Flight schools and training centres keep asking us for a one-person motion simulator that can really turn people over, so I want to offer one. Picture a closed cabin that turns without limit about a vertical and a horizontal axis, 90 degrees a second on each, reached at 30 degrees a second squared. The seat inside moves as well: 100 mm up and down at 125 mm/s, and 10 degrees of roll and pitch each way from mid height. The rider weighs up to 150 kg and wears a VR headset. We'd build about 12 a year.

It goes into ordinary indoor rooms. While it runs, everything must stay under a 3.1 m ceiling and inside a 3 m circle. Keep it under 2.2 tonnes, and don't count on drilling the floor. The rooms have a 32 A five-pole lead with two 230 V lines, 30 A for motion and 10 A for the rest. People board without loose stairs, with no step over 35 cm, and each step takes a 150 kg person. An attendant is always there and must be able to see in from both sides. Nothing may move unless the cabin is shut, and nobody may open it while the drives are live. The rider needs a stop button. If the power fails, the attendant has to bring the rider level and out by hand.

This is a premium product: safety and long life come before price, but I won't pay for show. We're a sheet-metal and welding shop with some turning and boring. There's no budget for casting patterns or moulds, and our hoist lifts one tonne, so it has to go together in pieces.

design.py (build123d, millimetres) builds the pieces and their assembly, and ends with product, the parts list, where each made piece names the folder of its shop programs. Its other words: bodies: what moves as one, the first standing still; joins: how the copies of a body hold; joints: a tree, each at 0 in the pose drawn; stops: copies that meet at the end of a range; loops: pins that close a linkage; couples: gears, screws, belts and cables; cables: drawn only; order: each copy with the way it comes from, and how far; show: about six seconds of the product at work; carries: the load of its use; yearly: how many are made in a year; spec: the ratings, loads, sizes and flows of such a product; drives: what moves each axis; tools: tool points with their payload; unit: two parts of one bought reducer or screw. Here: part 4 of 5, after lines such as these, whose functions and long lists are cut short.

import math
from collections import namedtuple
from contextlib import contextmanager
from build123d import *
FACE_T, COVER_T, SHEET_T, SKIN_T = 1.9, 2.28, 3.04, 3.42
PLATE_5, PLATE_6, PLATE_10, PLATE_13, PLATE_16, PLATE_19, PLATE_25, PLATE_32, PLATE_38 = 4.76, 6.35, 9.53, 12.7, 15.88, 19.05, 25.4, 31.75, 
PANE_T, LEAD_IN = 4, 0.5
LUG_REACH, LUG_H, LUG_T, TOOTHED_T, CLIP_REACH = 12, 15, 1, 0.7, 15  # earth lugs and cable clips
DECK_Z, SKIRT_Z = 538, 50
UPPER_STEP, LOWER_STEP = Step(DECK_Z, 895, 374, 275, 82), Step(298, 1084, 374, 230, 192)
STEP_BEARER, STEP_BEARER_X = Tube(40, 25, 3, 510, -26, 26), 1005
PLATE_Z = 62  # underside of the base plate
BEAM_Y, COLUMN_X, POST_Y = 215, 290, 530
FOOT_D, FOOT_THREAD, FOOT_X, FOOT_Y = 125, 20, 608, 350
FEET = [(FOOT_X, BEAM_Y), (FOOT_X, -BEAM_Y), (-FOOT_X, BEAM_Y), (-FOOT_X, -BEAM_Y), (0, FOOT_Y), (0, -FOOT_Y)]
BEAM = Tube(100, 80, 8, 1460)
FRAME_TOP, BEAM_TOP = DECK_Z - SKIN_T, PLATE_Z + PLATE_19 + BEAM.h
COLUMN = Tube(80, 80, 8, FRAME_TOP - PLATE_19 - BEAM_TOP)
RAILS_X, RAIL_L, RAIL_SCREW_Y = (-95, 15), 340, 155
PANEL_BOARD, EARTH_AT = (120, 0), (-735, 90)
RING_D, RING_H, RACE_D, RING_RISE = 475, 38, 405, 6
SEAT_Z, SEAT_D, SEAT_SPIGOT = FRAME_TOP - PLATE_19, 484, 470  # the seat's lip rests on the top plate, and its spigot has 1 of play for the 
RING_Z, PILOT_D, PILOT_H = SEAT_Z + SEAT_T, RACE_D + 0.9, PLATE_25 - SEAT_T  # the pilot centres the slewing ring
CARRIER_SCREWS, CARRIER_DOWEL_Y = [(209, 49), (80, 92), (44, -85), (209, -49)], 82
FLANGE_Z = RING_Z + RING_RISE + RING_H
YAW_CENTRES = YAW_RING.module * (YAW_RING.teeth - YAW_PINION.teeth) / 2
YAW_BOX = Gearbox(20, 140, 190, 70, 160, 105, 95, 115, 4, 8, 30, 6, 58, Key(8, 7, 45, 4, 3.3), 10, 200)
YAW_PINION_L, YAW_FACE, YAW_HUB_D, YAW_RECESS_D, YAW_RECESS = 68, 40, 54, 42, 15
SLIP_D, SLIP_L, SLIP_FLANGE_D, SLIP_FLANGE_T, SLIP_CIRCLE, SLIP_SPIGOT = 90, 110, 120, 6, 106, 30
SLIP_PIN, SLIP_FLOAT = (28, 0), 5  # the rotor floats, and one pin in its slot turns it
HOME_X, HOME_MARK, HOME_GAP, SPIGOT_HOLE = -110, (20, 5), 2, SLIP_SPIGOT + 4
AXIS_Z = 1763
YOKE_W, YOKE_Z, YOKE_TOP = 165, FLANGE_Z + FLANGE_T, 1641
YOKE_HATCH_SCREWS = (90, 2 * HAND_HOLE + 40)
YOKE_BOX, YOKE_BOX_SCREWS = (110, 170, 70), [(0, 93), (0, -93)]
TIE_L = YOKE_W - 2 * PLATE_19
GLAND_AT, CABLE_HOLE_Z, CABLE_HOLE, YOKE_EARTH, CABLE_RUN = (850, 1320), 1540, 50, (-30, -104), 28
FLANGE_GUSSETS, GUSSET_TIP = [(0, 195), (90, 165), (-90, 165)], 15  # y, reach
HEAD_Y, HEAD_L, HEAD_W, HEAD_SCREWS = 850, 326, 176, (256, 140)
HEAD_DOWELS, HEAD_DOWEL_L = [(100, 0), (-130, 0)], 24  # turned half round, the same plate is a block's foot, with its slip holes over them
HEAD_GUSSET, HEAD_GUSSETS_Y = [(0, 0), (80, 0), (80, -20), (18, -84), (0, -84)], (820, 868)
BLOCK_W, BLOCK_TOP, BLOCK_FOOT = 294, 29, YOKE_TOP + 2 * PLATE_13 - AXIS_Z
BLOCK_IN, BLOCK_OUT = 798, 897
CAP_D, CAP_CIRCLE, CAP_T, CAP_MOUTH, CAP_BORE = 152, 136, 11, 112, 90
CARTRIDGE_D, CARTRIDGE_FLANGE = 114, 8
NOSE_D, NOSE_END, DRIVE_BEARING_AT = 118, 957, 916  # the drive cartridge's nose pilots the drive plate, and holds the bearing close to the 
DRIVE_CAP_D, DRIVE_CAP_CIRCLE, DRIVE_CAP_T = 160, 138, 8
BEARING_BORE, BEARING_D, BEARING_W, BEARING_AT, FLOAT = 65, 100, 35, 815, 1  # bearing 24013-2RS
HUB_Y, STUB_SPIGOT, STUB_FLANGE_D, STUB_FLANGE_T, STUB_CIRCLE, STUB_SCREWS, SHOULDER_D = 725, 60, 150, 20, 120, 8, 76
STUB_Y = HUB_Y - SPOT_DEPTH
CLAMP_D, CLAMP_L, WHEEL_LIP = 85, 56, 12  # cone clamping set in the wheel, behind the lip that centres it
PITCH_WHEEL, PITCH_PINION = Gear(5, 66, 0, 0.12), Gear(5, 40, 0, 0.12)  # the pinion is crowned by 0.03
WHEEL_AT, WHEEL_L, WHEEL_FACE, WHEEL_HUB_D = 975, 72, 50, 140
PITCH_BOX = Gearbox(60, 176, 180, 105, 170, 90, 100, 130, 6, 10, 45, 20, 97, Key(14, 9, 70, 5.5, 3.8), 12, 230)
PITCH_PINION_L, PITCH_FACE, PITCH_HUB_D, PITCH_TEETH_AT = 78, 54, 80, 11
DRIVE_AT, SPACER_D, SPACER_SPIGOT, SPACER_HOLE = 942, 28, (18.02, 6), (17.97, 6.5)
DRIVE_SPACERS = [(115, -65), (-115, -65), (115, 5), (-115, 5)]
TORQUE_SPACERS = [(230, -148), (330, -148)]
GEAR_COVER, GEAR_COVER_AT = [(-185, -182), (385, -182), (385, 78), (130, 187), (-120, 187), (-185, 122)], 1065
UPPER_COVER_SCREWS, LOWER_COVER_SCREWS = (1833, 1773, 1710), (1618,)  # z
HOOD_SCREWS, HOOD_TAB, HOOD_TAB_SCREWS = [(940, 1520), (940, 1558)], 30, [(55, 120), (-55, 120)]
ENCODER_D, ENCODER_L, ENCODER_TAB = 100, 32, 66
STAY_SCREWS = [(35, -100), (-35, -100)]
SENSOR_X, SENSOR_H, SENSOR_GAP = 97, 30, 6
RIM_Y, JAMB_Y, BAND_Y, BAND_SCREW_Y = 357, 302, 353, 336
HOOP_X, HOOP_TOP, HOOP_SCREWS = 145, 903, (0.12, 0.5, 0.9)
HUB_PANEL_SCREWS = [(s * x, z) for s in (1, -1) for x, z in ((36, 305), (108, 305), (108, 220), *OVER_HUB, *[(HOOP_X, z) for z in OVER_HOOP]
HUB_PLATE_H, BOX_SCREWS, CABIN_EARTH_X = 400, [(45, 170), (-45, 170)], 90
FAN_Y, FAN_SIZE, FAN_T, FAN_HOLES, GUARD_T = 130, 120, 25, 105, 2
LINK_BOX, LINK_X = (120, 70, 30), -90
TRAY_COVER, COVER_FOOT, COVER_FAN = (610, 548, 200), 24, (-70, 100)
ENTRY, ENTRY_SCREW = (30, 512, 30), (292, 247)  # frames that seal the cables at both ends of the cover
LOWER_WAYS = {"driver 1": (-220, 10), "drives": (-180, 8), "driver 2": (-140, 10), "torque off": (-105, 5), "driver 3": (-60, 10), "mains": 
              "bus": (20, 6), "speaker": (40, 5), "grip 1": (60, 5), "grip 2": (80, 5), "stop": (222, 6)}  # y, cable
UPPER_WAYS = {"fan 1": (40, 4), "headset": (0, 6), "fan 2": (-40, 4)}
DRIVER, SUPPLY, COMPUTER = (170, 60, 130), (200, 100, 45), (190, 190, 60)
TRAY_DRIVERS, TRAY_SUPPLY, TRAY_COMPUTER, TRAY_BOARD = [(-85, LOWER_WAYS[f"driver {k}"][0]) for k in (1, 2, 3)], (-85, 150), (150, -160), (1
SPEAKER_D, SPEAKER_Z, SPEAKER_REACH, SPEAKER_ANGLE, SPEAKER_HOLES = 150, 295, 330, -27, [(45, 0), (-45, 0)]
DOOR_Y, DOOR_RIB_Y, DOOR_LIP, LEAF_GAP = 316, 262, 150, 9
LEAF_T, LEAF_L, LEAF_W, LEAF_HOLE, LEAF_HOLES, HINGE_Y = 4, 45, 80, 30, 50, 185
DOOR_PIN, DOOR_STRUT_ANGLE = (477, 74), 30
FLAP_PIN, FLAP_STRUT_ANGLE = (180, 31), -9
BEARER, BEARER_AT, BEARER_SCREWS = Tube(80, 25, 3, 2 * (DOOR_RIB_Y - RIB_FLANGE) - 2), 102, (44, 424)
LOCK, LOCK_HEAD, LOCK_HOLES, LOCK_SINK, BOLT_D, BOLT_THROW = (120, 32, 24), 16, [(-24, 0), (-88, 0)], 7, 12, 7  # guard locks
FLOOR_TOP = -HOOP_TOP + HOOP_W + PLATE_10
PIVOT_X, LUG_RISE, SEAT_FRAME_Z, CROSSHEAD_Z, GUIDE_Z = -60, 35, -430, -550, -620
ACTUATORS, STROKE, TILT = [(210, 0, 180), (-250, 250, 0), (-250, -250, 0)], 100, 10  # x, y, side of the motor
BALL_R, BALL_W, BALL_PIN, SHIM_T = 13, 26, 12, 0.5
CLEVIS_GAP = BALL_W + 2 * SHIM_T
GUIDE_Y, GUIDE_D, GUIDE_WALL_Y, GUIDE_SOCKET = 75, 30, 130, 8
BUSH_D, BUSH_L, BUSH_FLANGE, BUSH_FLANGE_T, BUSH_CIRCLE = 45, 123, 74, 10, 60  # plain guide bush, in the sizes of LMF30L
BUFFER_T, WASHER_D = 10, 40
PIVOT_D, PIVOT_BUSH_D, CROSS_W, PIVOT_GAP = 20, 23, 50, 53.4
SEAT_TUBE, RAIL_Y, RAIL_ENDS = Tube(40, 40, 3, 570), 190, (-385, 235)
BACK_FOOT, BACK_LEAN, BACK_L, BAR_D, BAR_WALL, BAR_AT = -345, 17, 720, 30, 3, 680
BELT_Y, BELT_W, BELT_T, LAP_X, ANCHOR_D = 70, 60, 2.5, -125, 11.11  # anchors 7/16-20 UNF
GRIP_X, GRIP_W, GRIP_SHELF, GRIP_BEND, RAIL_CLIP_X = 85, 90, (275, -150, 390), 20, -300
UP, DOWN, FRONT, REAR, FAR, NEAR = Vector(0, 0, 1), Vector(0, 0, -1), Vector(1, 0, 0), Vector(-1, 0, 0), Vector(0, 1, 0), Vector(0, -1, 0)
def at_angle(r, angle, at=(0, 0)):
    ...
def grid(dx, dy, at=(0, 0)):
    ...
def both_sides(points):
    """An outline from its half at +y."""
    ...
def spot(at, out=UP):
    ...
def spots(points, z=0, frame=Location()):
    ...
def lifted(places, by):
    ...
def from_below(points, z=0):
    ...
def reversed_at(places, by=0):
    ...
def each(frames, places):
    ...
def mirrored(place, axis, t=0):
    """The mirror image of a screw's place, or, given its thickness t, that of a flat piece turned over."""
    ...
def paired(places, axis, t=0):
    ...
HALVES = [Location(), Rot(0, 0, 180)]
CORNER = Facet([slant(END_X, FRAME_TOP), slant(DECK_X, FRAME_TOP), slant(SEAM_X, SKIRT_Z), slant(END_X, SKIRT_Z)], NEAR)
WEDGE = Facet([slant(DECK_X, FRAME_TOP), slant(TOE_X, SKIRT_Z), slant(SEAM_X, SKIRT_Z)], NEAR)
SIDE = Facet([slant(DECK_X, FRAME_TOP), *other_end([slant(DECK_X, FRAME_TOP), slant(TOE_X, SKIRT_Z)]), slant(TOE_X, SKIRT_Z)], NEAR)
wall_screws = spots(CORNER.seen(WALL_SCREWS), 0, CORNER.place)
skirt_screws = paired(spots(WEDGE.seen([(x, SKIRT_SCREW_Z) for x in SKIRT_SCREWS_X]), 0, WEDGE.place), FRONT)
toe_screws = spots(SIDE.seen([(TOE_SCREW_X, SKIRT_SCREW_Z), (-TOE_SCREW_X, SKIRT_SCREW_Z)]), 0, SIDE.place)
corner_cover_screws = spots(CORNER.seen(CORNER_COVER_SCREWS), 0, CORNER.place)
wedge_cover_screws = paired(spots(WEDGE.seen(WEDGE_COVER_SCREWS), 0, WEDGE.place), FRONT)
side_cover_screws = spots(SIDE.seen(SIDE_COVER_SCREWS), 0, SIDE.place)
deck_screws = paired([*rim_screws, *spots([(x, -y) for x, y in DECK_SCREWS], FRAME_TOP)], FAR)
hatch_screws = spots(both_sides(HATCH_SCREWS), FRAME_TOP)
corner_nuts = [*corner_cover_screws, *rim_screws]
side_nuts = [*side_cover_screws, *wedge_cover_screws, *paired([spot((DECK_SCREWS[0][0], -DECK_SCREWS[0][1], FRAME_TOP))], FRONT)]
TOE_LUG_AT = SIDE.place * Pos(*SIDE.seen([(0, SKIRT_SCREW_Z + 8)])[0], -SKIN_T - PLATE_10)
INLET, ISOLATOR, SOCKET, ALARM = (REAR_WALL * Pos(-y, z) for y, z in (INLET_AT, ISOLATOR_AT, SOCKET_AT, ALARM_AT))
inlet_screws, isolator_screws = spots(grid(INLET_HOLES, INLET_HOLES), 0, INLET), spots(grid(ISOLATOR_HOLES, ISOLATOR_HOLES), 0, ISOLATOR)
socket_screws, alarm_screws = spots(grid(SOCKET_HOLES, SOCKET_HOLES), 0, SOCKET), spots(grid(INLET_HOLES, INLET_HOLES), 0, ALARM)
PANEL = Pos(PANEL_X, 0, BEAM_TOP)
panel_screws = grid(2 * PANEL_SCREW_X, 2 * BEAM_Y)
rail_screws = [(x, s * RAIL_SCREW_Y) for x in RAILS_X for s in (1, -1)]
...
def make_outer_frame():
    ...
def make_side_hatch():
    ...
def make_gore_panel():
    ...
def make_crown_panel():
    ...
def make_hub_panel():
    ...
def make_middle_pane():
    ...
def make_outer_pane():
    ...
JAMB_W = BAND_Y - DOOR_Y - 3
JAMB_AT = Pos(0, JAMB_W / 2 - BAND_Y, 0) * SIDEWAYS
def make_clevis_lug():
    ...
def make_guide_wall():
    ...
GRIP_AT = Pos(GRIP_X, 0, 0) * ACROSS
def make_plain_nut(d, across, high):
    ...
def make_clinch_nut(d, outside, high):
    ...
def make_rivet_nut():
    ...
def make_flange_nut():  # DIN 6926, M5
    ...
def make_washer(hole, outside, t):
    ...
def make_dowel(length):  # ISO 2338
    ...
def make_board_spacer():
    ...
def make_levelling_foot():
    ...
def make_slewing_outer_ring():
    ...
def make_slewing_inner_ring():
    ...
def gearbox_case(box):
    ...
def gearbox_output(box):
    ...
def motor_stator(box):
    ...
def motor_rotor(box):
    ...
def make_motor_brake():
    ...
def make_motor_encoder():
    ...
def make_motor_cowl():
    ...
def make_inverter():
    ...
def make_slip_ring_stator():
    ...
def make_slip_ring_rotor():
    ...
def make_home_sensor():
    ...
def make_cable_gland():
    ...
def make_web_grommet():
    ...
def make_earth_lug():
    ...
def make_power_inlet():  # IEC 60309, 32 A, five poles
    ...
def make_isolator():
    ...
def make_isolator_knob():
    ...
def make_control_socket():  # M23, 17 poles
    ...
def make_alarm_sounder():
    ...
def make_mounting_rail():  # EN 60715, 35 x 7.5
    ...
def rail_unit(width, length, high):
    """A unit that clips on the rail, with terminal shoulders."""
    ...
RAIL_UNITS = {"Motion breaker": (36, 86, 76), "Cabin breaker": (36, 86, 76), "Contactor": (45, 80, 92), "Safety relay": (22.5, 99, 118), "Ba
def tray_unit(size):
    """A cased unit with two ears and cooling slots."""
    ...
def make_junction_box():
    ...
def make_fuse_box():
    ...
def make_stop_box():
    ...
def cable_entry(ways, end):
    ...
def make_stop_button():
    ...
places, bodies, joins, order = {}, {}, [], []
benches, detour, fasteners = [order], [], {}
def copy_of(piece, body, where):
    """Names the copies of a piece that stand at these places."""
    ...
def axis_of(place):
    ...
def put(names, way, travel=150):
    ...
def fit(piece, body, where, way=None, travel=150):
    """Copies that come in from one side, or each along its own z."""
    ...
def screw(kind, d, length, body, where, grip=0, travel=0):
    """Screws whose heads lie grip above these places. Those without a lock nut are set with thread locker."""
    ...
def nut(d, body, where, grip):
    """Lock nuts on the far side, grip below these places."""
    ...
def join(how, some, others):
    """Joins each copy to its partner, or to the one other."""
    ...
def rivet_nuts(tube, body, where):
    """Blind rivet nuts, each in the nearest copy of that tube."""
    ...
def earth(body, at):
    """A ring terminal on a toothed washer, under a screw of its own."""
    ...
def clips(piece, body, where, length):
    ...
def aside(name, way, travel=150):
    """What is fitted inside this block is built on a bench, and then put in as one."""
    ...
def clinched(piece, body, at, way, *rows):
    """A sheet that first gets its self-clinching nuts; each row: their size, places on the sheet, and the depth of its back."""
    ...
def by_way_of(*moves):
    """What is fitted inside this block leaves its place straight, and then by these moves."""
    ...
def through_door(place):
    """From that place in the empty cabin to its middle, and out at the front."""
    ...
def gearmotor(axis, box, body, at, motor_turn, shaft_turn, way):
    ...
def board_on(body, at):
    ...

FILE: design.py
def plan_base():
    standing = lambda x, y: Pos(x, y, BEAM_TOP + COLUMN.length / 2) * Rot(0, -90, 0)
    plate = fit("Base plate", "base", Pos(0, 0, PLATE_Z))
    beams = fit("Beam", "base", spots([(0, BEAM_Y), (0, -BEAM_Y)], BEAM_TOP - BEAM.h / 2))
    crosses = fit("Cross beam", "base", [Pos(x, k * 2 * BEAM_Y, BEAM_TOP - BEAM.h / 2) * Rot(0, 0, 90) for x in (COLUMN_X, -COLUMN_X) for k in (1, 0, -1)])
    columns = fit("Column", "base", [standing(x, y) for x, y in grid(2 * COLUMN_X, 2 * BEAM_Y)], UP)
    posts = fit("Post", "base", [standing(x, y) for x, y in grid(2 * COLUMN_X, 2 * POST_Y)], UP)
    lugs = fit("Toe lug", "base", each(HALVES, [TOE_LUG_AT]))
    corners, steps = (8, paired(wall_screws, FAR), SKIN_T + PLATE_5), (8, [*step_screws(UPPER_STEP), *step_screws(LOWER_STEP)], PLATE_5)
    walls = [*clinched("Front wall", "base", HALVES[0], FRONT, corners, steps), *clinched("Rear wall", "base", HALVES[1], REAR, corners)]
    top = fit("Top plate", "base", Pos(0, 0, FRAME_TOP - PLATE_19))
    seat = fit("Ring seat", "base", Pos(0, 0, RING_Z))
    join("weld", [*beams, *crosses, *lugs, *walls], plate)  # MAG fillets throughout the frame, the yoke and the cabin
    join("weld", columns, [beams[0], beams[0], beams[1], beams[1]])
    join("weld", posts, [crosses[k] for k in (0, 3, 5, 2)])
    join("weld", [*columns, *posts, *walls, *seat], top)
    fit("Foot nut", "base", from_below(FEET, PLATE_Z), travel=40)
    fit("Levelling foot", "base", spots(FEET), DOWN, 60)

    put([*copy_of("Slewing outer ring", "base", Pos(0, 0, RING_Z)), *copy_of("Slewing inner ring", "yoke", Pos(0, 0, RING_Z))], UP)
    fit("Ring washer", "base", spots(ring_screws, RING_Z + RING_H), travel=20)
    screw("Cap", 10, 60, "base", spots(ring_screws, RING_Z + RING_H), 2)  # class 10.9, 70 N m, in a star pattern

    # Slip ring, sensor and gearmotor go in from below, so that each can be changed with the yoke standing.
    slip = Pos(0, 0, SEAT_Z - SLIP_FLANGE_T)
    put([*copy_of("Slip ring stator", "base", slip), *copy_of("Slip ring rotor", "yoke", slip)], [DOWN * 110, NEAR * 900])
    with by_way_of(DOWN * 150, NEAR * 900):
        screw("Cap", 6, 16, "base", reversed_at(spots(slip_screws, 0, slip)))
    fit("Home sensor", "base", Pos(HOME_X, 0, FLANGE_Z - HOME_GAP), DOWN, 80)
    with aside("yaw drive", [DOWN * 80, NEAR * 1100]):
        carrier = fit("Yaw carrier", "base", Pos(0, 0, CARRIER_Z))
        join("press", fit("Carrier dowel", "base", spots(carrier_dowels, CARRIER_Z - 1), travel=40), carrier)
        gearmotor("Yaw", YAW_BOX, "base", YAW_BOX_AT, 90, 90, DOWN)
        screw("Cap", 8, 25, "base", spots(box_screws(YAW_BOX), PLATE_10, YAW_BOX_AT))
        pinion = Pos(YAW_CENTRES, 0, CARRIER_Z + YAW_BOX.collar)
        fit("Yaw pinion", "yaw pinion", pinion)
        fit("End washer", "yaw pinion", pinion * Pos(0, 0, YAW_PINION_L - YAW_RECESS))
        screw("Button", 10, 25, "yaw pinion", [pinion], YAW_PINION_L - YAW_RECESS + PLATE_6)
    for at in from_below(CARRIER_SCREWS, CARRIER_Z):
        with by_way_of(FRONT * 20 if at.position.X > YAW_CENTRES else REAR * 230, FAR * 1000):
            screw("Cap", 10, 25, "base", [at])
    with by_way_of(UP * 200, FRONT * 250, NEAR * 1100):
        earth("base", Pos(*EARTH_AT, PLATE_Z + PLATE_19) * Rot(0, 0, 90))

    with aside("electrics panel", [UP * 10, NEAR * 900]):
        clinched("Electrics panel", "base", PANEL, UP, (5, spots(rail_screws), 0))
        rails = fit("Mounting rail", "base", spots([(x, 0) for x in RAILS_X], SHEET_T, PANEL))
        screw("Button", 5, 8, "base", spots(rail_screws, SHEET_T + 1, PANEL))
        rows = [[("Motion breaker", -120), ("Cabin breaker", -80), ("Terminal strip", 70)], [("Contactor", -115), ("Contactor", -66), ("Safety relay", 20), ("Base supply", 110)]]
        for x, rail, row in zip(RAILS_X, rails, rows):
            for piece, y in row[::-1]:
                join("clamp", fit(piece, "base", PANEL * Pos(x, y, SHEET_T), NEAR, 340), [rail])
        board_on("base", PANEL * PANEL_BOARD_AT * Pos(0, 0, SHEET_T))
    with by_way_of(UP * 150, NEAR * 1100):
        screw("Button", 6, 12, "base", spots(panel_screws, SHEET_T, PANEL))
    fit("Power inlet", "base", INLET)
    put([*copy_of("Isolator", "base", ISOLATOR), *copy_of("Isolator knob", "base", ISOLATOR * Pos(0, 0, 22))], REAR)  # the knob turns
    fit("Control socket", "base", SOCKET)
    fit("Alarm sounder", "base", ALARM)
    screw("Button", 4, 12, "base", [*inlet_screws, *isolator_screws, *socket_screws, *alarm_screws], 6)


def plan_skins():
    skins = [("Side skin", spot((0, 0, 0), NEAR), side_nuts), ("Corner skin right", CORNER.place, corner_nuts),
             ("Corner skin left", mirrored(CORNER.place, FRONT), [mirrored(place, FRONT) for place in corner_nuts])]
    for half in HALVES:
        for piece, face, nuts in skins:
            clinched(piece, "base", half, axis_of(half * face), (8, nuts, SKIN_T))
    screw("Button", 8, 12, "base", each(HALVES, toe_screws))
    screw("Button", 8, 16, "base", each(HALVES, [*paired(wall_screws, FRONT), *skirt_screws]))
    for piece, facet in (("Corner cover", CORNER), ("Wedge cover", WEDGE)):
        for half in HALVES:
            fit(piece, "base", half * facet.place)
            fit(piece, "base", half * mirrored(facet.place, FRONT, FACE_T), axis_of(half * mirrored(facet.place, FRONT)))
    fit("Side cover", "base", each(HALVES, [SIDE.place]))
    screw("Button", 8, 12, "base", each(HALVES, [*paired(corner_cover_screws, FRONT), *wedge_cover_screws, *side_cover_screws]), FACE_T)
    with aside("lower step", FRONT):
        step = clinched("Lower step", "base", Location(), UP, (8, spots(tread_screws(LOWER_STEP), LOWER_STEP.z), SKIN_T))
        join("weld", fit("Step bearer", "base", Pos(STEP_BEARER_X, 0, LOWER_STEP.z - SKIN_T - STEP_BEARER.h / 2) * Rot(0, 0, 90), DOWN), step)
    clinched("Upper step", "base", Location(), FRONT, (8, spots(tread_screws(UPPER_STEP), UPPER_STEP.z), SKIN_T))
    screw("Button", 8, 16, "base", [*step_screws(LOWER_STEP), *step_screws(UPPER_STEP)], SKIN_T)
    fit("Step tread", "base", Pos(0, 0, LOWER_STEP.z), [UP * 20, FRONT * 150])
    fit("Front deck", "base", Pos(0, 0, FRAME_TOP))
    fit("Rear deck", "base", HALVES[1] * Pos(0, 0, FRAME_TOP))
    fit("Deck hatch", "base", HALVES[1] * Pos(0, 0, DECK_Z))
    fit("Deck tread", "base", Pos(0, 0, DECK_Z))
    screw("Button", 8, 16, "base", each(HALVES, deck_screws), SKIN_T)
    screw("Button", 8, 16, "base", [*lifted(hatch_screws, SHEET_T), *lifted(each(HALVES[1:], hatch_screws), SKIN_T)], SKIN_T)
    screw("Button", 8, 16, "base", [place for step in (LOWER_STEP, UPPER_STEP) for place in spots(tread_screws(step), step.z)], SHEET_T)


def plan_yoke():
    cheek = lambda x: Pos(x, 0, 0) * ACROSS
    with aside("yoke", UP, 200):
        rear = fit("Rear cheek", "yoke", cheek(-YOKE_W / 2))
        fit("Tie bar", "yoke", spots(yoke_ties, -TIE_L / 2, ACROSS))
        webs = [*fit("Drive web", "yoke", ACROSS, FRONT), *fit("Idle web", "yoke", HALVES[1] * ACROSS, FRONT), *fit("Inner web", "yoke", each(HALVES, [ACROSS]), FRONT)]
        front = fit("Front cheek", "yoke", cheek(TIE_L / 2))
        screw("Cap", 12, 40, "yoke", [*spots(yoke_ties, YOKE_W / 2, ACROSS), *reversed_at(spots(yoke_ties, -YOKE_W / 2, ACROSS))])
        disc = fit("Yoke flange", "yoke", Pos(0, 0, FLANGE_Z), DOWN)
        gussets = [name for y, _ in FLANGE_GUSSETS for half in HALVES
                   for name in fit("Short gusset" if y else "Long gusset", "yoke", half * Pos(YOKE_W / 2, y, YOKE_Z) * SIDEWAYS, UP)]
        heads = fit("Head plate", "yoke", spots([(0, -HEAD_Y), (0, HEAD_Y)], YOKE_TOP))
        for cheeks, half in ((front, HALVES[0]), (rear, HALVES[1])):
            stays = fit("Head gusset", "yoke", [half * Pos(YOKE_W / 2, s * y + PLATE_10 / 2, YOKE_TOP) * SIDEWAYS for s in (1, -1) for y in HEAD_GUSSETS_Y], axis_of(half * spot((0, 0, 0), FRONT)))
            join("weld", [*webs, *disc, *heads, *stays], cheeks)
        join("weld", gussets, disc)
        join("weld", fit("Torque plate", "yoke", DRIVE * Pos(0, 0, BLOCK_OUT - PLATE_13), REAR), rear)
        join("press", fit("Flange dowel", "yoke", spots([*flange_dowels, SLIP_PIN], FLANGE_Z - 14), DOWN, 40), disc)
        for head, y in zip(heads, (-HEAD_Y, HEAD_Y)):
            join("press", fit("Head dowel", "yoke", spots(HEAD_DOWELS, PLATE_13 - HEAD_DOWEL_L / 2, Pos(0, y, YOKE_TOP)), travel=30), [head])
        fit("Cable gland", "yoke", spot((-YOKE_W / 2, *GLAND_AT), REAR), travel=30)
        join("press", fit("Web grommet", "yoke", spot((0, WEB_LINES[3][0], CABLE_HOLE_Z), FAR), travel=80), webs[:1])
    fit("Ring washer", "yoke", spots(flange_screws, YOKE_Z), travel=20)
    screw("Cap", 10, 55, "yoke", spots(flange_screws, YOKE_Z), 2)
    fit("Junction box", "yoke", Pos(0, 0, YOKE_Z), travel=200)
    screw("Button", 5, 12, "yoke", spots(YOKE_BOX_SCREWS, YOKE_Z + 3))
    earth("yoke", Pos(*YOKE_EARTH, YOKE_Z) * Rot(0, 0, 180))
    fit("Yoke hatch", "yoke", Pos(0, 0, WEB_TOP))
    screw("Button", 6, 12, "yoke", spots(grid(*YOKE_HATCH_SCREWS), WEB_TOP + SHEET_T))


def in_cabin(where):
    return each([CABIN], where)


def lug_pair(piece, body, at, gap, t):
    """Two lugs either side of a place whose z is the pin and whose -y points to their foot."""
    return fit(piece, body, [CABIN * at * Pos(0, 0, z) for z in (gap / 2, -gap / 2 - t)], Plane(at).y_dir, 60)


def plan_cabin_shell():
    spans, sides_of = [], []
    for x in (HOOP_X, -HOOP_X):
        (ky, kz), (ey, ez) = HOOP_KNEE, HOOP_EAVE
        span = fit("Hoop span", "cabin", in_cabin([hoop_place(x, (-ey, s * ez), (ey, s * ez)) for s in (1, -1)]), FRONT, 60)
        side = fit("Hoop side", "cabin", in_cabin([hoop_place(x, (s * ky, -kz), (s * ky, kz)) for s in (-1, 1)]), FRONT, 60)
        slopes = fit("Hoop slope", "cabin", in_cabin([hoop_place(x, (s * ky, t * kz), (s * ey, t * ez)) for s in (-1, 1) for t in (1, -1)]), FRONT, 60)
        join("weld", slopes, span * 2)
        join("weld", slopes, [side[0], side[0], side[1], side[1]])
        spans.append(span)
        sides_of.append(side)
    hubs = fit("Hub plate", "cabin", [head * Pos(0, 0, HUB_Y - PLATE_19) for head in HEADS])
    floor = fit("Floor plate", "cabin", CABIN * Pos(0, 0, FLOOR_TOP - PLATE_10))
    roof = fit("Roof plate", "cabin", CABIN * Pos(0, 0, ROOF_UNDER), DOWN)
    for span, side in zip(spans, sides_of):
        join("weld", [*hubs, *roof, *floor], [*side, *span])
    for x, y, _ in ACTUATORS:
        join("weld", lug_pair("Clevis lug", "cabin", Pos(x, y, FOOT_Z) * SIDEWAYS, CLEVIS_GAP, PLATE_10), floor)
    join("weld", fit("Guide wall", "cabin", in_cabin([Pos(PIVOT_X, s * GUIDE_WALL_Y, GUIDE_Z - PLATE_13) * SIDEWAYS for s in (1, -1)]), UP), floor)
    join("weld", fit("Strut lug", "cabin", in_cabin([SIDEWAYS * Pos(*FLAP_STRUT_END, z) for z in (JAMB_Y, -JAMB_Y - PLATE_10)]), UP), floor)
    rivet_nuts("Hoop slope", "cabin", lifted(each(in_cabin(TURNS), hoop_screws), -SHEET_T))
    rivet_nuts("Hoop side", "cabin", in_cabin(arm_screws))

    ribs, rim = [], lambda holes: (6, holes, 2 * SHEET_T)
    for side, name, turn in ((NEAR, "idle side", TURNS[0]), (FAR, "drive side", TURNS[2])):
        with aside(name, side, 600):
            turns = in_cabin([turn, turn * TURNS[1]])
            middle = clinched("Centre strip", "cabin", turns[0], side, rim(paired(rim_holes(2), UP)), (5, [*hub_panel_screws, *crown_screws], SHEET_T))
            gores = []
            for hand, here in (("right", list), ("left", lambda holes: [mirrored(place, FRONT) for place in holes])):
                gores += clinched(f"Upper gore {hand}", "cabin", turns[0], side, rim(here(rim_holes(1))), (5, here(gore_screws), SHEET_T))
                gores += clinched(f"Gore {hand}", "cabin", turns[1], side, rim(here(rim_holes(1))))
            wings = [sheet for at in turns for sheet in clinched("Wing", "cabin", at, side, rim(paired(rim_holes(0), UP)), (5, wing_screws(0), SHEET_T))]
            level = -side.Y * (JAMB_Y + PLATE_6 / 2)
            pair = fit("Side rib", "cabin", in_cabin([SIDEWAYS * Rot(0, 0, a) * Pos(0, 0, level - PLATE_6 / 2) for a in (0, 180)]), -side)
            join("weld", [*gores, *wings], middle)
            join("weld", gores, [*wings, *wings[::-1]])
            join("weld", pair, wings if side is NEAR else wings[::-1])
            ribs.append(pair)
    screw("Button", 6, 20, "cabin", each(in_cabin(TURNS[1::2]), hoop_screws))
    bars = [*fit("Hinge bar", "cabin", DOOR * LINTEL_LEAF * Pos(0, 0, LEAF_T / 2)), *fit("Hinge bar", "cabin", FLAP * SILL_LEAF * Pos(0, 0, -LEAF_T / 2 - PLATE_10))]
    tray = clinched("Tray", "cabin", CABIN * TRAY, axis_of(BANDS[5]), (5, spots([*tray_screws, *cover_screws, *entry_screws]), 0))
    for front, rear in ribs:
        join("weld", [*bars, *tray], [front, front, rear])


def plan_seat():
    at, pivot = CABIN * Pos(PIVOT_X, 0, 0), lambda z, turn: Pos(PIVOT_X, 0, z) * turn
    roll, tilt = pivot(ROLL_Z, ACROSS), pivot(TILT_Z, SIDEWAYS * Rot(0, 0, 180))

    def pin(body, place):
        outer = PIVOT_GAP / 2 + PLATE_13
        fit("Pivot pin", body, CABIN * place * Pos(0, 0, outer), travel=100)
        fit("End washer", body, reversed_at([CABIN * place], -outer), travel=30)
        screw("Button", 10, 20, body, reversed_at([CABIN * place], -outer), PLATE_6)

    with aside("seat guide", [UP * 230, FRONT * 1300]):
        fit("Guide plate", "cabin", at * Pos(0, 0, GUIDE_Z))
        fit("Guide bush", "cabin", spots(guides, GUIDE_Z, at))
        screw("Cap", 6, 20, "cabin", spots(bush_screws, GUIDE_Z + BUSH_FLANGE_T, at))
        with aside("crosshead", UP, 260):
            head = fit("Crosshead", "crosshead", at * Pos(0, 0, CROSSHEAD_Z))
            join("weld", lug_pair("Pivot lug", "crosshead", roll, PIVOT_GAP, PLATE_13), head)
            shafts = fit("Guide shaft", "crosshead", spots(guides, GUIDE_FOOT, at), DOWN)
            screw("Cap", 10, 30, "crosshead", spots(guides, CROSSHEAD_Z + PLATE_19, at))
            join("press", fit("Buffer", "crosshead", spots(guides, CROSSHEAD_Z - BUFFER_T, at), DOWN, 260), shafts)
        fit("Buffer", "crosshead", spots(guides, GUIDE_FOOT, at), DOWN)
        fit("End washer", "crosshead", reversed_at(spots(guides, GUIDE_FOOT, at)))
        screw("Button", 10, 25, "crosshead", reversed_at(spots(guides, GUIDE_FOOT, at)), PLATE_6)
        with aside("cross", UP, 80):
            block = fit("Cross block", "cross", at * Pos(0, 0, ROLL_Z))
            join("press", fit("Pivot bush", "cross", lifted([CABIN * place * flip for place in (roll, tilt) for flip in (Location(), Rot(180, 0, 0))], CROSS_W / 2), travel=30), block)
        pin("crosshead", roll)
    screw("Cap", 8, 30, "cabin", spots(guide_screws, GUIDE_Z, at))

    with aside("seat", [UP * 50, FRONT * 400, DOWN * 150, FRONT * 1400]):
        across = lambda x: CABIN * Pos(x, 0, SEAT_FRAME_Z + SEAT_TUBE.h / 2) * Rot(0, 0, 90)
        tubes = fit("Seat cross tube", "seat", [across(x) for x, _, _ in ACTUATORS[:2]])
        middle = fit("Pivot tube", "seat", across(PIVOT_X))
        rails = fit("Seat rail", "seat", spots([(0, RAIL_Y), (0, -RAIL_Y)], 0, CABIN * RAIL_AT))
        backs = fit("Back tube", "seat", [CABIN * Pos(BACK_FOOT, y, RAIL_TOP) * SIDEWAYS * Rot(0, 0, 90 + BACK_LEAN) * Pos(BACK_L / 2, 0) for y in (RAIL_Y, -RAIL_Y)], UP)
        bar = fit("Harness bar", "seat", CABIN * SIDEWAYS * Pos(*BAR), REAR)
        for rail, back in zip(rails, backs):
            join("weld", [*tubes, *middle, back], [rail])
            join("weld", bar, [back])
        join("weld", lug_pair("Pivot lug", "seat", tilt, PIVOT_GAP, PLATE_13), middle)
        for (x, y, _), tube in zip(ACTUATORS, (tubes[0], tubes[1], tubes[1])):
            join("weld", lug_pair("Clevis lug", "seat", Pos(x, y, TILT_Z) * SIDEWAYS * Rot(0, 0, 180), CLEVIS_GAP, PLATE_10), [tube])
        anchors = in_cabin([*paired([lap_anchor], FAR), *crotch_anchors])
        join("weld", fit("Anchor sleeve", "seat", anchors, travel=45), [*rails, *middle * 2])
        for bosses in (grip_screws, foot_screws):
            join("weld", fit("Grip boss", "seat", in_cabin(paired(bosses, FAR)), travel=45), [rails[0], *rails, rails[1]])
        rivet_nuts("Seat rail", "seat", in_cabin(rail_clips))
        fit("Seat", "seat", CABIN, [UP * 5, FRONT * 500])
        screw("Cap", 8, 20, "seat", reversed_at(spots(seat_screws, RAIL_TOP - SEAT_TUBE.wall, CABIN)), travel=60)
        benches[-1].append({"put": copy_of("Harness", "seat", CABIN), "in_place": "threaded"})
        fit("Anchor bolt", "seat", lifted(anchors, BELT_T), travel=62)
        fit("Anchor nut", "seat", reversed_at(anchors[:2], -SEAT_TUBE.w), travel=25)
        fit("Anchor nut", "seat", reversed_at(anchors[2:], -SEAT_TUBE.h), [UP * 20, REAR * 100, DOWN * 200])
        clips("Small cable clip", "seat", in_cabin(rail_clips), 16)
    pin("seat", tilt)
    for k, (x, y, turn) in enumerate(ACTUATORS, 1):
        foot, head = CABIN * Pos(x, y, FOOT_Z), CABIN * Pos(x, y, TILT_Z)
        unit = [*copy_of("Actuator", f"actuator {k}", foot * Rot(0, 0, turn)), *copy_of("Actuator rod", f"rod {k}", head),
                *copy_of("Actuator ball", "cabin", foot), *copy_of("Actuator ball", "seat", head)]
        put(unit, FRONT * math.copysign(1, x), 140)
        for body, eye in (("cabin", foot), ("seat", head)):
            bolt = [eye * spot((0, 0, 0), NEAR if y > 0 else FAR)]
            shims = spots([(0, 0)], BALL_W / 2, bolt[0]) + reversed_at(bolt, -BALL_W / 2)
            fit("Shim", body, shims, FRONT * math.copysign(1, x), 45)  # chosen to fill the welded fork
            screw("Cap", 12, 65, body, bolt, CLEVIS_GAP / 2 + PLATE_10)
            with by_way_of(*([REAR * 100, NEAR * y / 2, (REAR + DOWN * 1.3) * 450] if y else [FRONT * 900])):
                nut(12, body, bolt, CLEVIS_GAP / 2 + PLATE_10)
    for side in (CABIN, CABIN * Pos(GRIP_X, 0) * HALVES[1] * Pos(-GRIP_X, 0)):
        out = Plane(side).y_dir
        fit("Grip bracket", "seat", side * GRIP_AT, [DOWN * 3, out * 125, FRONT * 330, out * -455, FRONT * 900])
        with by_way_of(out * 125, FRONT * 330, out * -315, UP * 200, FRONT * 900):
            screw("Cap", 10, 25, "seat", each([side], grip_screws), PLATE_10)
        with by_way_of(UP * 160, FRONT * 330, out * -300, FRONT * 900):
            fit("Control grip", "seat", side * STICK, travel=10)
            screw("Button", 5, 12, "seat", spots(STICK_HOLES, 4, side * STICK))
    with aside("footrest", FRONT, 1300):
        plate, straps = fit("Foot plate", "seat", CABIN * SIDEWAYS), each([CABIN * SIDEWAYS], STRAPS)
        for z, way in ((FOOT_HALF, NEAR), (-FOOT_HALF - PLATE_6, FAR)):
            join("weld", fit("Foot cheek", "seat", CABIN * SIDEWAYS * Pos(0, 0, z), way), plate)
        fit("Foot strap", "seat", straps)
        fit("Strut washer", "seat", each(straps, spots(STRAP_HOLES, BELT_T)), travel=10)
        screw("Button", 6, 16, "seat", each(straps, spots(STRAP_HOLES, BELT_T)), 1.6)
        nut(6, "seat", each(straps, spots(STRAP_HOLES)), SKIN_T)
    with by_way_of(FRONT * 1300):
        screw("Cap", 10, 20, "seat", in_cabin(paired(foot_screws, FAR)), PLATE_6, 35)


def plan_tray():
    tray = CABIN * TRAY * Pos(0, 0, SHEET_T)
    for piece, (size, at) in zip(["Seat driver"] * 3 + ["Cabin supply", "Computer"], TRAY_UNITS):
        fit(piece, "cabin", tray * Pos(*at))
    board_on("cabin", tray * Pos(*TRAY_BOARD))
    with by_way_of(axis_of(tray) * 300, FRONT * 1900):
        screw("Button", 5, 8, "cabin", spots(tray_screws, 2, tray))
        fit("Lower cable entry", "cabin", tray * Pos(-ENTRY_X, 0), travel=10)
        fit("Upper cable entry", "cabin", tray * Pos(ENTRY_X, 0), travel=10)
        screw("Cap", 5, 40, "cabin", spots(entry_screws, ENTRY[2], tray))
    with aside("tray cover", [axis_of(tray) * 300, FRONT * 1900]):
        cover, along, fan = fit("Tray cover", "cabin", tray), Plane(tray).x_dir, tray * COVER_FAN_AT
        for x, way in ((TRAY_COVER[0] / 2 - FACE_T, along), (-TRAY_COVER[0] / 2, -along)):
            join("weld", fit("Cover end", "cabin", tray * Pos(x, 0) * ACROSS, way), cover)  # TIG
        fit("Fan", "cabin", reversed_at([fan], -FACE_T), travel=40)
        screw("Button", 4, 35, "cabin", spots(grid(FAN_HOLES, FAN_HOLES), 0, fan))
        nut(4, "cabin", spots(grid(FAN_HOLES, FAN_HOLES), 0, fan), FACE_T + FAN_T)
    with by_way_of(axis_of(tray) * 300, FRONT * 1900):
        screw("Button", 5, 8, "cabin", spots(cover_screws, FACE_T, tray))

def plan_cabin_fittings():
    roof = CABIN * Pos(0, 0, ROOF_UNDER) * Rot(180, 0, 0)
    for rib in in_cabin([turn * SIDEWAYS * Pos(0, 0, JAMB_Y) for turn in TURNS[::3]]):
        fit("Balance weight", "cabin", rib * Pos(0, 0, PLATE_6), [REAR * 120, axis_of(rib) * -JAMB_Y, FRONT * 700])
        with by_way_of(FRONT * 500):
            screw("Button", 8, 25, "cabin", reversed_at(spots(weight_screws, 0, rib)), travel=40)
    with by_way_of(DOWN * 500, FRONT * 1400):
        fit("Headset link", "cabin", roof * Pos(LINK_X, 0), travel=20)
        screw("Button", 5, 12, "cabin", spots(ear_screws(LINK_BOX, (LINK_X, 0)), 2, roof))
    idle, drive = (head * Pos(0, 0, HUB_Y - PLATE_19) * Rot(180, 0, 0) for head in HEADS)
    high = BOX_SCREWS[0][1]
    with by_way_of(FAR * 600, FRONT * 1300):
        put([*copy_of("Stop box", "cabin", idle * Pos(0, -high)), *copy_of("Stop button", "cabin", idle * Pos(0, -high, 52))], FAR, 20)  # the button moves
        screw("Button", 5, 12, "cabin", spots([(x, -high) for x, _ in BOX_SCREWS], 3, idle))
    with by_way_of(NEAR * 600, FRONT * 1300):
        fit("Fuse box", "cabin", drive, travel=20)
        screw("Button", 5, 12, "cabin", spots(both_sides(BOX_SCREWS), 3, drive))
        earth("cabin", drive * Pos(CABIN_EARTH_X, -high) * Rot(0, 0, -135))
    with by_way_of(UP * 400, FRONT * 1400):
        clips("Cable clip", "cabin", in_cabin(floor_clips), 10)
    with by_way_of(DOWN * 130, NEAR * 500, FRONT * 1200):
        fit("Speaker arm", "cabin", CABIN, NEAR, 20)
        screw("Button", 6, 20, "cabin", in_cabin(arm_screws), PLATE_6)
        fit("Speaker", "cabin", CABIN * SPEAKER, travel=20)
        screw("Button", 5, 16, "cabin", reversed_at(spots(SPEAKER_HOLES, -PLATE_6, CABIN * SPEAKER)))


def plan_glazing():
    for turn in in_cabin(TURNS):
        for kind, facet, lower in (("Middle", MIDDLE, False), ("Outer", UPPER, False), ("Outer", UPPER, True)):
            here = lambda place, t=0: turn * (mirrored(place, UP, t) if lower else place)
            edge, inner = ([here(place) for place in spots(points, 0, facet.place)] for points in window_screws(facet))
            out, centre = axis_of(here(facet.place)), here(facet.place).position
            if centre.X < 0 and centre.Z < AXIS_Z - 100:
                fit("Side hatch", "cabin", here(facet.place, FACE_T), out)
                screw("Button", 5, 8, "cabin", edge, FACE_T)
                screw("Button", 5, 12, "cabin", inner, FACE_T)
                with through_door(here(facet.place)):
                    nut(5, "cabin", inner, SHEET_T)
                continue
            fit(f"{kind} frame", "cabin", here(facet.place, FACE_T), out)
            screw("White", 5, 8, "cabin", edge, FACE_T)
            screw("White", 5, 20, "cabin", inner, FACE_T)
            with through_door(here(facet.place)):
                fit(f"{kind} pane", "cabin", here(facet.place * Pos(0, 0, -SHEET_T - PANE_T), PANE_T), -out, 18)
                fit("Flange nut", "cabin", reversed_at(inner, -SHEET_T - PANE_T), travel=25)
        fit("Hub panel", "cabin", turn * HUB_SIDE.place)
        screw("White", 5, 8, "cabin", spots(HUB_PANEL_SCREWS, FACE_T, turn * HUB_SIDE.place))
    for turn in in_cabin(TURNS[::2]):
        fit("Crown panel", "cabin", turn * CROWN.place)
        screw("White", 6, 20, "cabin", each([turn], hoop_screws), FACE_T)
        fit("Gore panel", "cabin", turn * GORE.place)
        fit("Gore panel", "cabin", turn * mirrored(GORE.place, FRONT, FACE_T), axis_of(turn * mirrored(GORE.place, FRONT)))
        screw("White", 5, 8, "cabin", each([turn], [*crown_screws, *paired(gore_screws, FRONT)]), FACE_T)


def plan_bearing(head, name):
    drive, out = head is DRIVE, axis_of(head)
    at, flange_face = lambda z: head * Pos(0, 0, z), STUB_Y + STUB_FLANGE_T
    stub = fit(f"{name} stub", "cabin", at(STUB_Y))
    if drive:
        screw("Cap", 12, 35, "cabin", spots(stub_screws, flange_face, head))
    else:
        fit("Boarding vane", "cabin", at(flange_face), travel=200)
        screw("Cap", 12, 40, "cabin", spots(stub_screws, flange_face, head), PLATE_5)
    with aside(f"{name.lower()} block", out, 400):  # welded, and then both cheeks are bored in one pass
        foot = fit("Head plate", "yoke", Pos(0, out.Y * HEAD_Y, YOKE_TOP + PLATE_13) * HALVES[1])
        cheeks = [*fit("Inner cheek", "yoke", at(BLOCK_IN), UP), *fit(f"{name} cheek", "yoke", at(BLOCK_OUT - PLATE_13), UP)]
        ribs = [rib for s in (1, -1) for rib in fit("Block rib", "yoke", Location(Plane((s * BLOCK_W / 2, out.Y * (BLOCK_IN + BLOCK_OUT) / 2, AXIS_Z + BLOCK_FOOT), UP, FRONT * s)))]
        join("weld", [*cheeks, *ribs], foot)
        for cheek in cheeks:
            join("weld", ribs, [cheek])
        if not drive:
            join("press", fit("Cable grommet", "yoke", Pos(0, -HEAD_Y, YOKE_TOP + 2 * PLATE_13), travel=220), foot)
        fit("Drive cartridge" if drive else "Cartridge", "yoke", at(BLOCK_OUT))
        seat = at(DRIVE_BEARING_AT if drive else BEARING_AT + FLOAT)
        inner = copy_of("Bearing inner ring", "cabin", seat)
        put([*copy_of("Bearing outer ring", "yoke", seat), *inner], out)
        if drive:
            screw("Cap", 10, 20, "yoke", spots(cap_screws, BLOCK_OUT + CARTRIDGE_FLANGE, head))
        else:
            fit("Hub cap", "yoke", at(BLOCK_OUT + CARTRIDGE_FLANGE))
            screw("Cap", 10, 30, "yoke", spots(cap_screws, BLOCK_OUT + CARTRIDGE_FLANGE + CAP_T, head))
            fit("Boarding sensor", "yoke", [at(BLOCK_IN + PLATE_13 / 2) * Pos(s * SENSOR_X, BLOCK_TOP) * Rot(-90, 0, 0) for s in (1, -1)])
            screw("Cap", 5, 35, "yoke", each([at(BLOCK_IN)], sensor_screws), SENSOR_H)
    join("press", inner, stub)
    fit("Locknut", "cabin", at(DRIVE_NUT if drive else IDLE_NUT), travel=200)


def plan_pitch_drive():
    at = lambda z: DRIVE * Pos(0, 0, z)
    spacers = spots([*DRIVE_SPACERS, *TORQUE_SPACERS], BLOCK_OUT, DRIVE)
    with aside("pitch drive", FAR, 400):
        plate = fit("Drive plate", "yoke", at(DRIVE_AT))
        join("press", fit("Drive spacer", "yoke", spacers, NEAR, 30), plate)
        gearmotor("Pitch", PITCH_BOX, "yoke", DRIVE * PITCH_BOX_AT, 0, 180 / PITCH_PINION.teeth, NEAR)
        screw("Cap", 10, 35, "yoke", spots(box_screws(PITCH_BOX), PLATE_16, DRIVE * PITCH_BOX_AT))
    screw("Cap", 12, 75, "yoke", spacers, DRIVE_AT - BLOCK_OUT + PLATE_16)
    fit("Bearing cap", "yoke", at(DRIVE_AT + PLATE_16), travel=200)
    screw("Button", 8, 20, "yoke", spots(drive_cap_screws, DRIVE_CAP_T, at(DRIVE_AT + PLATE_16)))
    wheel = fit("Pitch wheel", "cabin", at(WHEEL_AT), travel=200)
    join("press", [*wheel, "Drive stub-1"], fit("Clamping set", "cabin", at(WHEEL_AT + WHEEL_LIP), travel=200))  # it goes in loose, and its cones make the interference
    pinion = DRIVE * PITCH_BOX_AT * Pos(0, 0, PITCH_BOX.collar) * Rot(0, 0, 180 / PITCH_PINION.teeth)
    join("press", fit("Pitch pinion", "pitch pinion", pinion), ["Pitch output shaft-1"])  # warmed to 150 C, so that it slips on
    fit("Pinion washer", "pitch pinion", pinion * Pos(0, 0, PITCH_PINION_L))
    screw("Cap", 12, 30, "pitch pinion", [pinion], PITCH_PINION_L + PLATE_6)
    clinched("Gear cover", "yoke", at(GEAR_COVER_AT), [FAR * 200], (5, spots(cover_nuts), COVER_T))
    screw("Button", 6, 12, "yoke", each([DRIVE], gear_cover_screws), COVER_T)
    put([*copy_of("Encoder body", "yoke", at(GEAR_COVER_AT)), *copy_of("Encoder hub", "cabin", at(GEAR_COVER_AT))], FAR)
    fit("Set screw", "cabin", at(GEAR_COVER_AT) * HUB_SCREW * Pos(0, 0, 10), travel=15)
    screw("Button", 5, 8, "yoke", spots([(0, ENCODER_TAB)], 2, at(GEAR_COVER_AT)))
    with aside("pitch slip ring", FAR):
        slip = at(SLIP_AT) * Rot(180, 0, 0)
        fit("Slip ring stay", "yoke", DRIVE * STAY_AT, FAR)
        put([*copy_of("Slip ring stator", "yoke", slip), *copy_of("Slip ring rotor", "cabin", slip)], NEAR, 200)
        screw("Button", 6, 20, "yoke", spots(slip_screws, SLIP_FLANGE_T, slip))
        nut(6, "yoke", spots(slip_screws, 0, slip), SHEET_T)
    screw("Button", 5, 8, "yoke", spots(STAY_SCREWS, SHEET_T, at(GEAR_COVER_AT)))
    fit("Set screw", "cabin", DRIVE * TAIL_SCREW * Pos(0, 0, -0.03), travel=15)
    lap_screws = each([ACROSS], hood_cover_screws(UPPER_COVER_SCREWS + LOWER_COVER_SCREWS))
    with aside("hood", FAR, 450):
        wrap = fit("Hood strip", "yoke", ACROSS)
        for x, way in ((YOKE_W / 2, FRONT), (-YOKE_W / 2 - COVER_T, REAR)):
            side = Pos(x, 0, 0) * ACROSS
            nuts = [side.inverse() * place for place in lap_screws if place.position.X * x > 0]
            join("weld", clinched("Hood side", "yoke", side, way, (5, nuts, COVER_T)), wrap)
    screw("Button", 5, 8, "yoke", spots(HOOD_TAB_SCREWS, COVER_T, at(GEAR_COVER_AT)))
    screw("Button", 6, 12, "yoke", paired(spots(HOOD_SCREWS, YOKE_W / 2, ACROSS), FRONT), COVER_T)
    fit("Upper hood cover", "yoke", ACROSS, FAR, 60)
    fit("Lower hood cover", "yoke", ACROSS, FAR, 60)
    screw("Button", 5, 8, "yoke", lap_screws, COVER_T)


def hinges(frame, fixed, moving, body, way):
    for y in (HINGE_Y, -HINGE_Y):
        put([*copy_of("Fixed leaf", "cabin", frame * Pos(0, 0, y) * fixed), *copy_of("Moving leaf", body, frame * Pos(0, 0, y) * moving)], way, 40)
    screw("Button", 6, 16, body, spots(leaf_screws, SUNK, frame * moving))
    nut(6, body, spots(leaf_screws, 0, frame * moving), LEAF_T / 2)


def struts(name, frame, body, pin, end, angle):
    for k, side in enumerate((1, -1), 1):
        lower, upper = CABIN * SIDEWAYS * Pos(*end, side * STRUT_Y) * Rot(0, 0, angle), frame * Pos(*pin, side * STRUT_Y) * Rot(0, 0, angle + 180)
        eyes = [("cabin", lower * Rot(90 + side * 90, 0, 0)), (body, upper * Rot(90 - side * 90, 0, 0))]
        x, z = at_angle(1, angle + (-90 if body == "door" else 90))
        with aside(f"{body} strut {k}", (x, 0, z), 40):
            put([*copy_of(f"{name} tube", f"{body} strut {k}", lower), *copy_of(f"{name} rod", f"{body} rod {k}", upper)], UP)
            for on, eye in eyes:
                fit("Strut pin", on, eye * Pos(0, 0, DOOR_RIB_Y - STRUT_Y), -axis_of(eye), 20)
        for (on, eye), length in zip(eyes, (35, 40)):
            with by_way_of(*[FRONT * 1200] * (on == "cabin" and body == "flap")):
                fit("Strut washer", on, eye * Pos(0, 0, STRUT_PIN / 2), travel=5)
                screw("Button", 6, length, on, [eye], STRUT_PIN / 2 + 1.6)
        nut(6, body, [eyes[1][1]], STRUT_Y - DOOR_RIB_Y + SHEET_T)


def strike(body, at):
    place = reversed_at([at], -DOOR_RIB_Y)
    fit("Lock strike", body, place, travel=20)
    screw("Button", 6, 10, body, reversed_at(place), SHEET_T)


def plan_locks():
    for body, at in zip(LOCKS, lifted(each([CABIN * SIDEWAYS], LOCKS.values()), -JAMB_Y)):
        with by_way_of(FRONT * 900):
            put([*copy_of("Guard lock", "cabin", at), *copy_of("Lock bolt", f"{body} lock", at)], NEAR, 30)
            screw("Cap", 6, 25, "cabin", spots(LOCK_HOLES, LOCK[2] - LOCK_SINK, at), travel=40)


def plan_doors():
    with aside("flap", DOWN):
        inward = -axis_of(FLAP * FLAP_FACE)
        fit("Flap skin", "flap", FLAP * FLAP_FACE)
        for piece, nuts in (("Flap side right", flap_nuts), ("Flap side left", [mirrored(place, UP) for place in flap_nuts])):
            clinched(piece, "flap", FLAP, inward, (6, nuts, SHEET_T))
        strike("flap", FLAP * FLAP_STRIKE)
        screw("Button", 6, 12, "flap", each([FLAP], flap_screws))
        hinges(FLAP, SILL_LEAF, FLAP_LEAF, "flap", inward)
        fit("Latch keeper", "flap", each([FLAP], KEEPERS))
        keeper_screws = each(each([FLAP], KEEPERS), spots(KEEPER_HOLES))
        screw("Button", 5, 12, "flap", keeper_screws, 2)
        nut(5, "flap", keeper_screws, SHEET_T)
    fit("Floor panel", "cabin", CABIN * BANDS[7], travel=60)
    screw("Button", 6, 16, "cabin", spots(leaf_screws, SUNK, FLAP * SILL_LEAF))
    struts("Damper", FLAP, "flap", FLAP_PIN, FLAP_STRUT_END, FLAP_STRUT_ANGLE)
    for k, at in enumerate(each([FLAP], FLAP_TREADS_AT), 1):
        with aside(f"flap tread {k}", [UP * 20, FRONT * 400]):
            bearer = fit("Tread bearer", "flap", at * Pos(BEARER_AT, 0, -BEARER.h / 2) * Rot(0, 0, 90))
            join("press", fit("Rivet nut", "flap", spots(bearer_screws, 0, at), travel=20), bearer)
            fit("Flap tread", "flap", at)
            screw("Button", 6, 16, "flap", spots(bearer_screws, SHEET_T, at))
        screw("Button", 6, 12, "flap", spots(flap_tread_screws, SHEET_T, at))

    with aside("door", -Plane(DOOR * LINTEL_LEAF).x_dir):
        fit("Door skin", "door", DOOR, UP)
        fit("Door rib right", "door", DOOR, DOWN)
        fit("Door rib left", "door", DOOR, DOWN)
        for piece, window in zip(("Upper door frame", "Lower door frame"), each([DOOR], DOOR_WINDOWS)):
            fit(piece, "door", window)
            join("glue", fit("Door pane", "door", reversed_at([window], -SHEET_T)), ["Door skin-1"])  # on glazing tape
        screw("Button", 6, 16, "door", each([DOOR], [*lifted(rib_screws[0] + rib_screws[1], FACE_T), *rib_screws[2]]))
        nut(6, "door", each([DOOR], sum(rib_screws, [])), 2 * SHEET_T)
        hinges(DOOR, LINTEL_LEAF, DOOR_LEAF, "door", -axis_of(DOOR * DOOR_LEAF))
        for k, latch in enumerate(each([DOOR], LATCHES), 1):
            top = latch * Pos(0, 0, SHEET_T)
            fit("Lap plate", "door", latch)
            screw("Button", 6, 16, "door", spots(LAP_HOLES, 0, top))
            nut(6, "door", spots(LAP_HOLES, 0, latch), SHEET_T)
            put([*copy_of("Latch base", "door", top), *copy_of("Latch lever", f"latch {k}", top), *copy_of("Latch loop", f"loop {k}", top)], axis_of(latch))
            screw("Button", 5, 16, "door", spots(LATCH_HOLES, 2, top))
            nut(5, "door", spots(LATCH_HOLES, 0, latch), SHEET_T)
        fit("Door handle", "door", DOOR * LIP_EDGE * Pos(HANDLE_HOLES[0][0], 0))
        screw("Button", 6, 12, "door", reversed_at(spots(HANDLE_HOLES, -SHEET_T, DOOR * LIP_EDGE)))
        strike("door", DOOR * DOOR_STRIKE)
    screw("Button", 6, 12, "cabin", reversed_at(spots(leaf_screws, -LEAF_T / 2, DOOR * LINTEL_LEAF)))
    struts("Gas spring", DOOR, "door", DOOR_PIN, DOOR_STRUT_END, DOOR_STRUT_ANGLE)


def faced_panel(panel, face, at):
    """A black panel with its white face screwed on."""
    clinched(panel, "cabin", at, axis_of(at), (5, spots(face_screws), SHEET_T))
    fit(face, "cabin", at)
    screw("White", 5, 8, "cabin", spots(face_screws, FACE_T, at))


def plan_band():
    band_at = in_cabin(BANDS)
    fit("Band panel", "cabin", band_at[5:7], travel=60)
    for k in (1, 3):
        faced_panel("Top band panel", "Band face", band_at[k])
    with aside("fans", axis_of(band_at[4])):
        faced_panel("Fan panel", "Fan face", band_at[4])
        fit("Fan", "cabin", reversed_at(spots(fan_centres, -SHEET_T, band_at[4])))
        fit("Fan guard", "cabin", reversed_at(spots(fan_centres, -SHEET_T - FAN_T, band_at[4])))
        screw("Button", 4, 40, "cabin", spots(fan_screws, FACE_T, band_at[4]))
        nut(4, "cabin", spots(fan_screws, 0, band_at[4]), SHEET_T + FAN_T + GUARD_T)
    for side, way in ((JAMB_AT, NEAR), (Pos(0, 2 * BAND_Y - JAMB_W, 0) * JAMB_AT, FAR)):
        fit("Jamb strip", "cabin", CABIN * side, way, 60)
    screw("Button", 6, 12, "cabin", in_cabin(sum(band_screws[:2] + band_screws[3:], [])))


def plan_roof():
    """Last, because the cabin is lifted onto its dowels by eye bolts in the roof plate."""
    faced_panel("Roof panel", "Roof face", CABIN * BANDS[2])
    screw("Button", 6, 12, "cabin", in_cabin(band_screws[2]))


BLACK, WHITE, ZINC, BRIGHT = "#1b1c1e paint", "#f2f2f2 paint", "zinc steel", "steel"
plan_base()
plan_skins()
plan_yoke()
with aside("cabin", UP, 1300):
    plan_cabin_shell()
    plan_glazing()
    plan_tray()
    plan_cabin_fittings()
    plan_seat()
    plan_locks()
    plan_doors()
    plan_band()
    plan_bearing(IDLE, "Idle")
    plan_bearing(DRIVE, "Drive")
head_screws = [place for s in (-1, 1) for place in spots(grid(*HEAD_SCREWS, (0, s * HEAD_Y)), YOKE_TOP + 2 * PLATE_13)]
screw("Cap", 12, 45, "yoke", head_screws)
nut(12, "yoke", head_screws, 2 * PLATE_13)
plan_pitch_drive()
plan_roof()


def copies(piece, shape):
    return [place * shape for place in places[piece]]


if __name__ == "__main__":
    assembly = Compound(children=[
        *copies("Base plate", make_base_plate()),  # Base plate
        *copies("Beam", make_beam()),  # Beam
        *copies("Cross beam", make_cross_beam()),  # Cross beam
        *copies("Column", make_column()),  # Column
        *copies("Post", make_post()),  # Post
        *copies("Toe lug", make_toe_lug()),  # Toe lug
        *copies("Front wall", make_front_wall()),  # Front wall
        *copies("Clinch nut M8", make_clinch_nut(8, 12.7, 5.5)),  # Clinch nut M8
        *copies("Rear wall", make_rear_wall()),  # Rear wall
        *copies("Top plate", make_top_plate()),  # Top plate
        *copies("Ring seat", make_ring_seat()),  # Ring seat
        *copies("Foot nut", make_plain_nut(FOOT_THREAD, 30, 10)),  # Foot nut
        *copies("Levelling foot", make_levelling_foot()),  # Levelling foot
        *copies("Slewing outer ring", make_slewing_outer_ring()),  # Slewing outer ring
        *copies("Slewing inner ring", make_slewing_inner_ring()),  # Slewing inner ring
        *copies("Ring washer", make_washer(10.5, 20, 2)),  # Ring washer
        *copies("Slip ring stator", make_slip_ring_stator()),  # Slip ring stator
        *copies("Slip ring rotor", make_slip_ring_rotor()),  # Slip ring rotor
        *copies("Home sensor", make_home_sensor()),  # Home sensor
        *copies("Yaw carrier", make_yaw_carrier()),  # Yaw carrier
        *copies("Carrier dowel", make_dowel(30)),  # Carrier dowel
        *copies("Yaw output shaft", gearbox_output(YAW_BOX)),  # Yaw output shaft
        *copies("Yaw rotor", motor_rotor(YAW_BOX)),  # Yaw rotor
        *copies("Yaw gearbox", gearbox_case(YAW_BOX)),  # Yaw gearbox
        *copies("Yaw motor", motor_stator(YAW_BOX)),  # Yaw motor
        *copies("Yaw brake", make_motor_brake()),  # Yaw brake
        *copies("Yaw motor encoder", make_motor_encoder()),  # Yaw motor encoder
        *copies("Yaw cowl", make_motor_cowl()),  # Yaw cowl
        *copies("Yaw inverter", make_inverter()),  # Yaw inverter
        *copies("Yaw pinion", make_yaw_pinion()),  # Yaw pinion
        *copies("End washer", make_end_washer()),  # End washer
        *copies("Toothed washer", make_washer(6.4, 11, TOOTHED_T)),  # Toothed washer
        *copies("Earth lug", make_earth_lug()),  # Earth lug
        *copies("Electrics panel", make_electrics_panel()),  # Electrics panel
        *copies("Clinch nut M5", make_clinch_nut(5, 8.7, 2)),  # Clinch nut M5
        *copies("Mounting rail", make_mounting_rail()),  # Mounting rail
        *copies("Terminal strip", rail_unit(*RAIL_UNITS["Terminal strip"])),  # Terminal strip
        *copies("Cabin breaker", rail_unit(*RAIL_UNITS["Cabin breaker"])),  # Cabin breaker
        *copies("Motion breaker", rail_unit(*RAIL_UNITS["Motion breaker"])),  # Motion breaker
        *copies("Base supply", rail_unit(*RAIL_UNITS["Base supply"])),  # Base supply
        *copies("Safety relay", rail_unit(*RAIL_UNITS["Safety relay"])),  # Safety relay
        *copies("Contactor", rail_unit(*RAIL_UNITS["Contactor"])),  # Contactor
        *copies("Board spacer", make_board_spacer()),  # Board spacer
        *copies("Interlock board", make_interlock_board()),  # Interlock board
        *copies("Power inlet", make_power_inlet()),  # Power inlet
        *copies("Isolator", make_isolator()),  # Isolator
        *copies("Isolator knob", make_isolator_knob()),  # Isolator knob
        *copies("Control socket", make_control_socket()),  # Control socket
        *copies("Alarm sounder", make_alarm_sounder()),  # Alarm sounder
        *copies("Side skin", make_side_skin()),  # Side skin
        *copies("Corner skin right", make_corner_skin_right()),  # Corner skin right
        *copies("Corner skin left", make_corner_skin_left()),  # Corner skin left
        *copies("Corner cover", make_corner_cover()),  # Corner cover
        *copies("Wedge cover", make_wedge_cover()),  # Wedge cover
        *copies("Side cover", make_side_cover()),  # Side cover
        *copies("Lower step", make_lower_step()),  # Lower step
        *copies("Step bearer", make_step_bearer()),  # Step bearer
        *copies("Upper step", make_upper_step()),  # Upper step
        *copies("Step tread", make_step_tread()),  # Step tread
        *copies("Front deck", make_front_deck()),  # Front deck
        *copies("Rear deck", make_rear_deck()),  # Rear deck
        *copies("Deck hatch", make_deck_hatch()),  # Deck hatch
        *copies("Deck tread", make_deck_tread()),  # Deck tread
        *copies("Rear cheek", make_rear_cheek()),  # Rear cheek
        *copies("Tie bar", make_tie_bar()),  # Tie bar
        *copies("Drive web", make_drive_web()),  # Drive web
        *copies("Idle web", make_idle_web()),  # Idle web
        *copies("Inner web", make_inner_web()),  # Inner web
        *copies("Front cheek", make_front_cheek()),  # Front cheek
        *copies("Yoke flange", make_yoke_flange()),  # Yoke flange
        *copies("Long gusset", make_long_gusset()),  # Long gusset
        *copies("Short gusset", make_short_gusset()),  # Short gusset
        *copies("Head plate", make_head_plate()),  # Head plate
        *copies("Head gusset", make_head_gusset()),  # Head gusset
        *copies("Torque plate", make_torque_plate()),  # Torque plate
        *copies("Flange dowel", make_dowel(40)),  # Flange dowel
        *copies("Head dowel", make_dowel(HEAD_DOWEL_L)),  # Head dowel
        *copies("Cable gland", make_cable_gland()),  # Cable gland
        *copies("Web grommet", make_web_grommet()),  # Web grommet
        *copies("Junction box", make_junction_box()),  # Junction box
        *copies("Yoke hatch", make_yoke_hatch()),  # Yoke hatch
        *copies("Hoop span", make_hoop_span()),  # Hoop span
        *copies("Hoop side", make_hoop_side()),  # Hoop side
        *copies("Hoop slope", make_hoop_slope()),  # Hoop slope
        *copies("Hub plate", make_hub_plate()),  # Hub plate
        *copies("Floor plate", make_floor_plate()),  # Floor plate
        *copies("Roof plate", make_roof_plate()),  # Roof plate
        *copies("Clevis lug", make_clevis_lug()),  # Clevis lug
        *copies("Guide wall", make_guide_wall()),  # Guide wall
        *copies("Strut lug", make_strut_lug()),  # Strut lug
        *copies("Rivet nut", make_rivet_nut()),  # Rivet nut
        *copies("Centre strip", make_centre_strip()),  # Centre strip
        *copies("Clinch nut M6", make_clinch_nut(6, 11, 4)),  # Clinch nut M6
        *copies("Gore right", make_gore_right()),  # Gore right
        *copies("Gore left", make_gore_left()),  # Gore left
        *copies("Upper gore right", make_upper_gore_right()),  # Upper gore right
        *copies("Upper gore left", make_upper_gore_left()),  # Upper gore left
        *copies("Wing", make_wing()),  # Wing
        *copies("Side rib", make_side_rib()),  # Side rib
        *copies("Hinge bar", make_hinge_bar()),  # Hinge bar
        *copies("Tray", make_tray()),  # Tray
        *copies("Middle frame", make_middle_frame()),  # Middle frame
        *copies("Middle pane", make_middle_pane()),  # Middle pane
        *copies("Flange nut", make_flange_nut()),  # Flange nut
        *copies("Outer frame", make_outer_frame()),  # Outer frame
        *copies("Outer pane", make_outer_pane()),  # Outer pane
        *copies("Hub panel", make_hub_panel()),  # Hub panel
        *copies("Side hatch", make_side_hatch()),  # Side hatch
        *copies("Crown panel", make_crown_panel()),  # Crown panel
        *copies("Gore panel", make_gore_panel()),  # Gore panel
        *copies("Balance weight", make_balance_weight()),  # Balance weight
        *copies("Seat driver", tray_unit(DRIVER)),  # Seat driver
        *copies("Cabin supply", tray_unit(SUPPLY)),  # Cabin supply
        *copies("Computer", tray_unit(COMPUTER)),  # Computer
        *copies("Lower cable entry", cable_entry(LOWER_WAYS, -1)),  # Lower cable entry
        *copies("Upper cable entry", cable_entry(UPPER_WAYS, 1)),  # Upper cable entry
        *copies("Tray cover", make_tray_cover()),  # Tray cover
        *copies("Cover end", make_cover_end()),  # Cover end
        *copies("Headset link", tray_unit(LINK_BOX)),  # Headset link
        *copies("Stop box", make_stop_box()),  # Stop box
        *copies("Stop button", make_stop_button()),  # Stop button
        *copies("Fuse box", make_fuse_box()),  # Fuse box
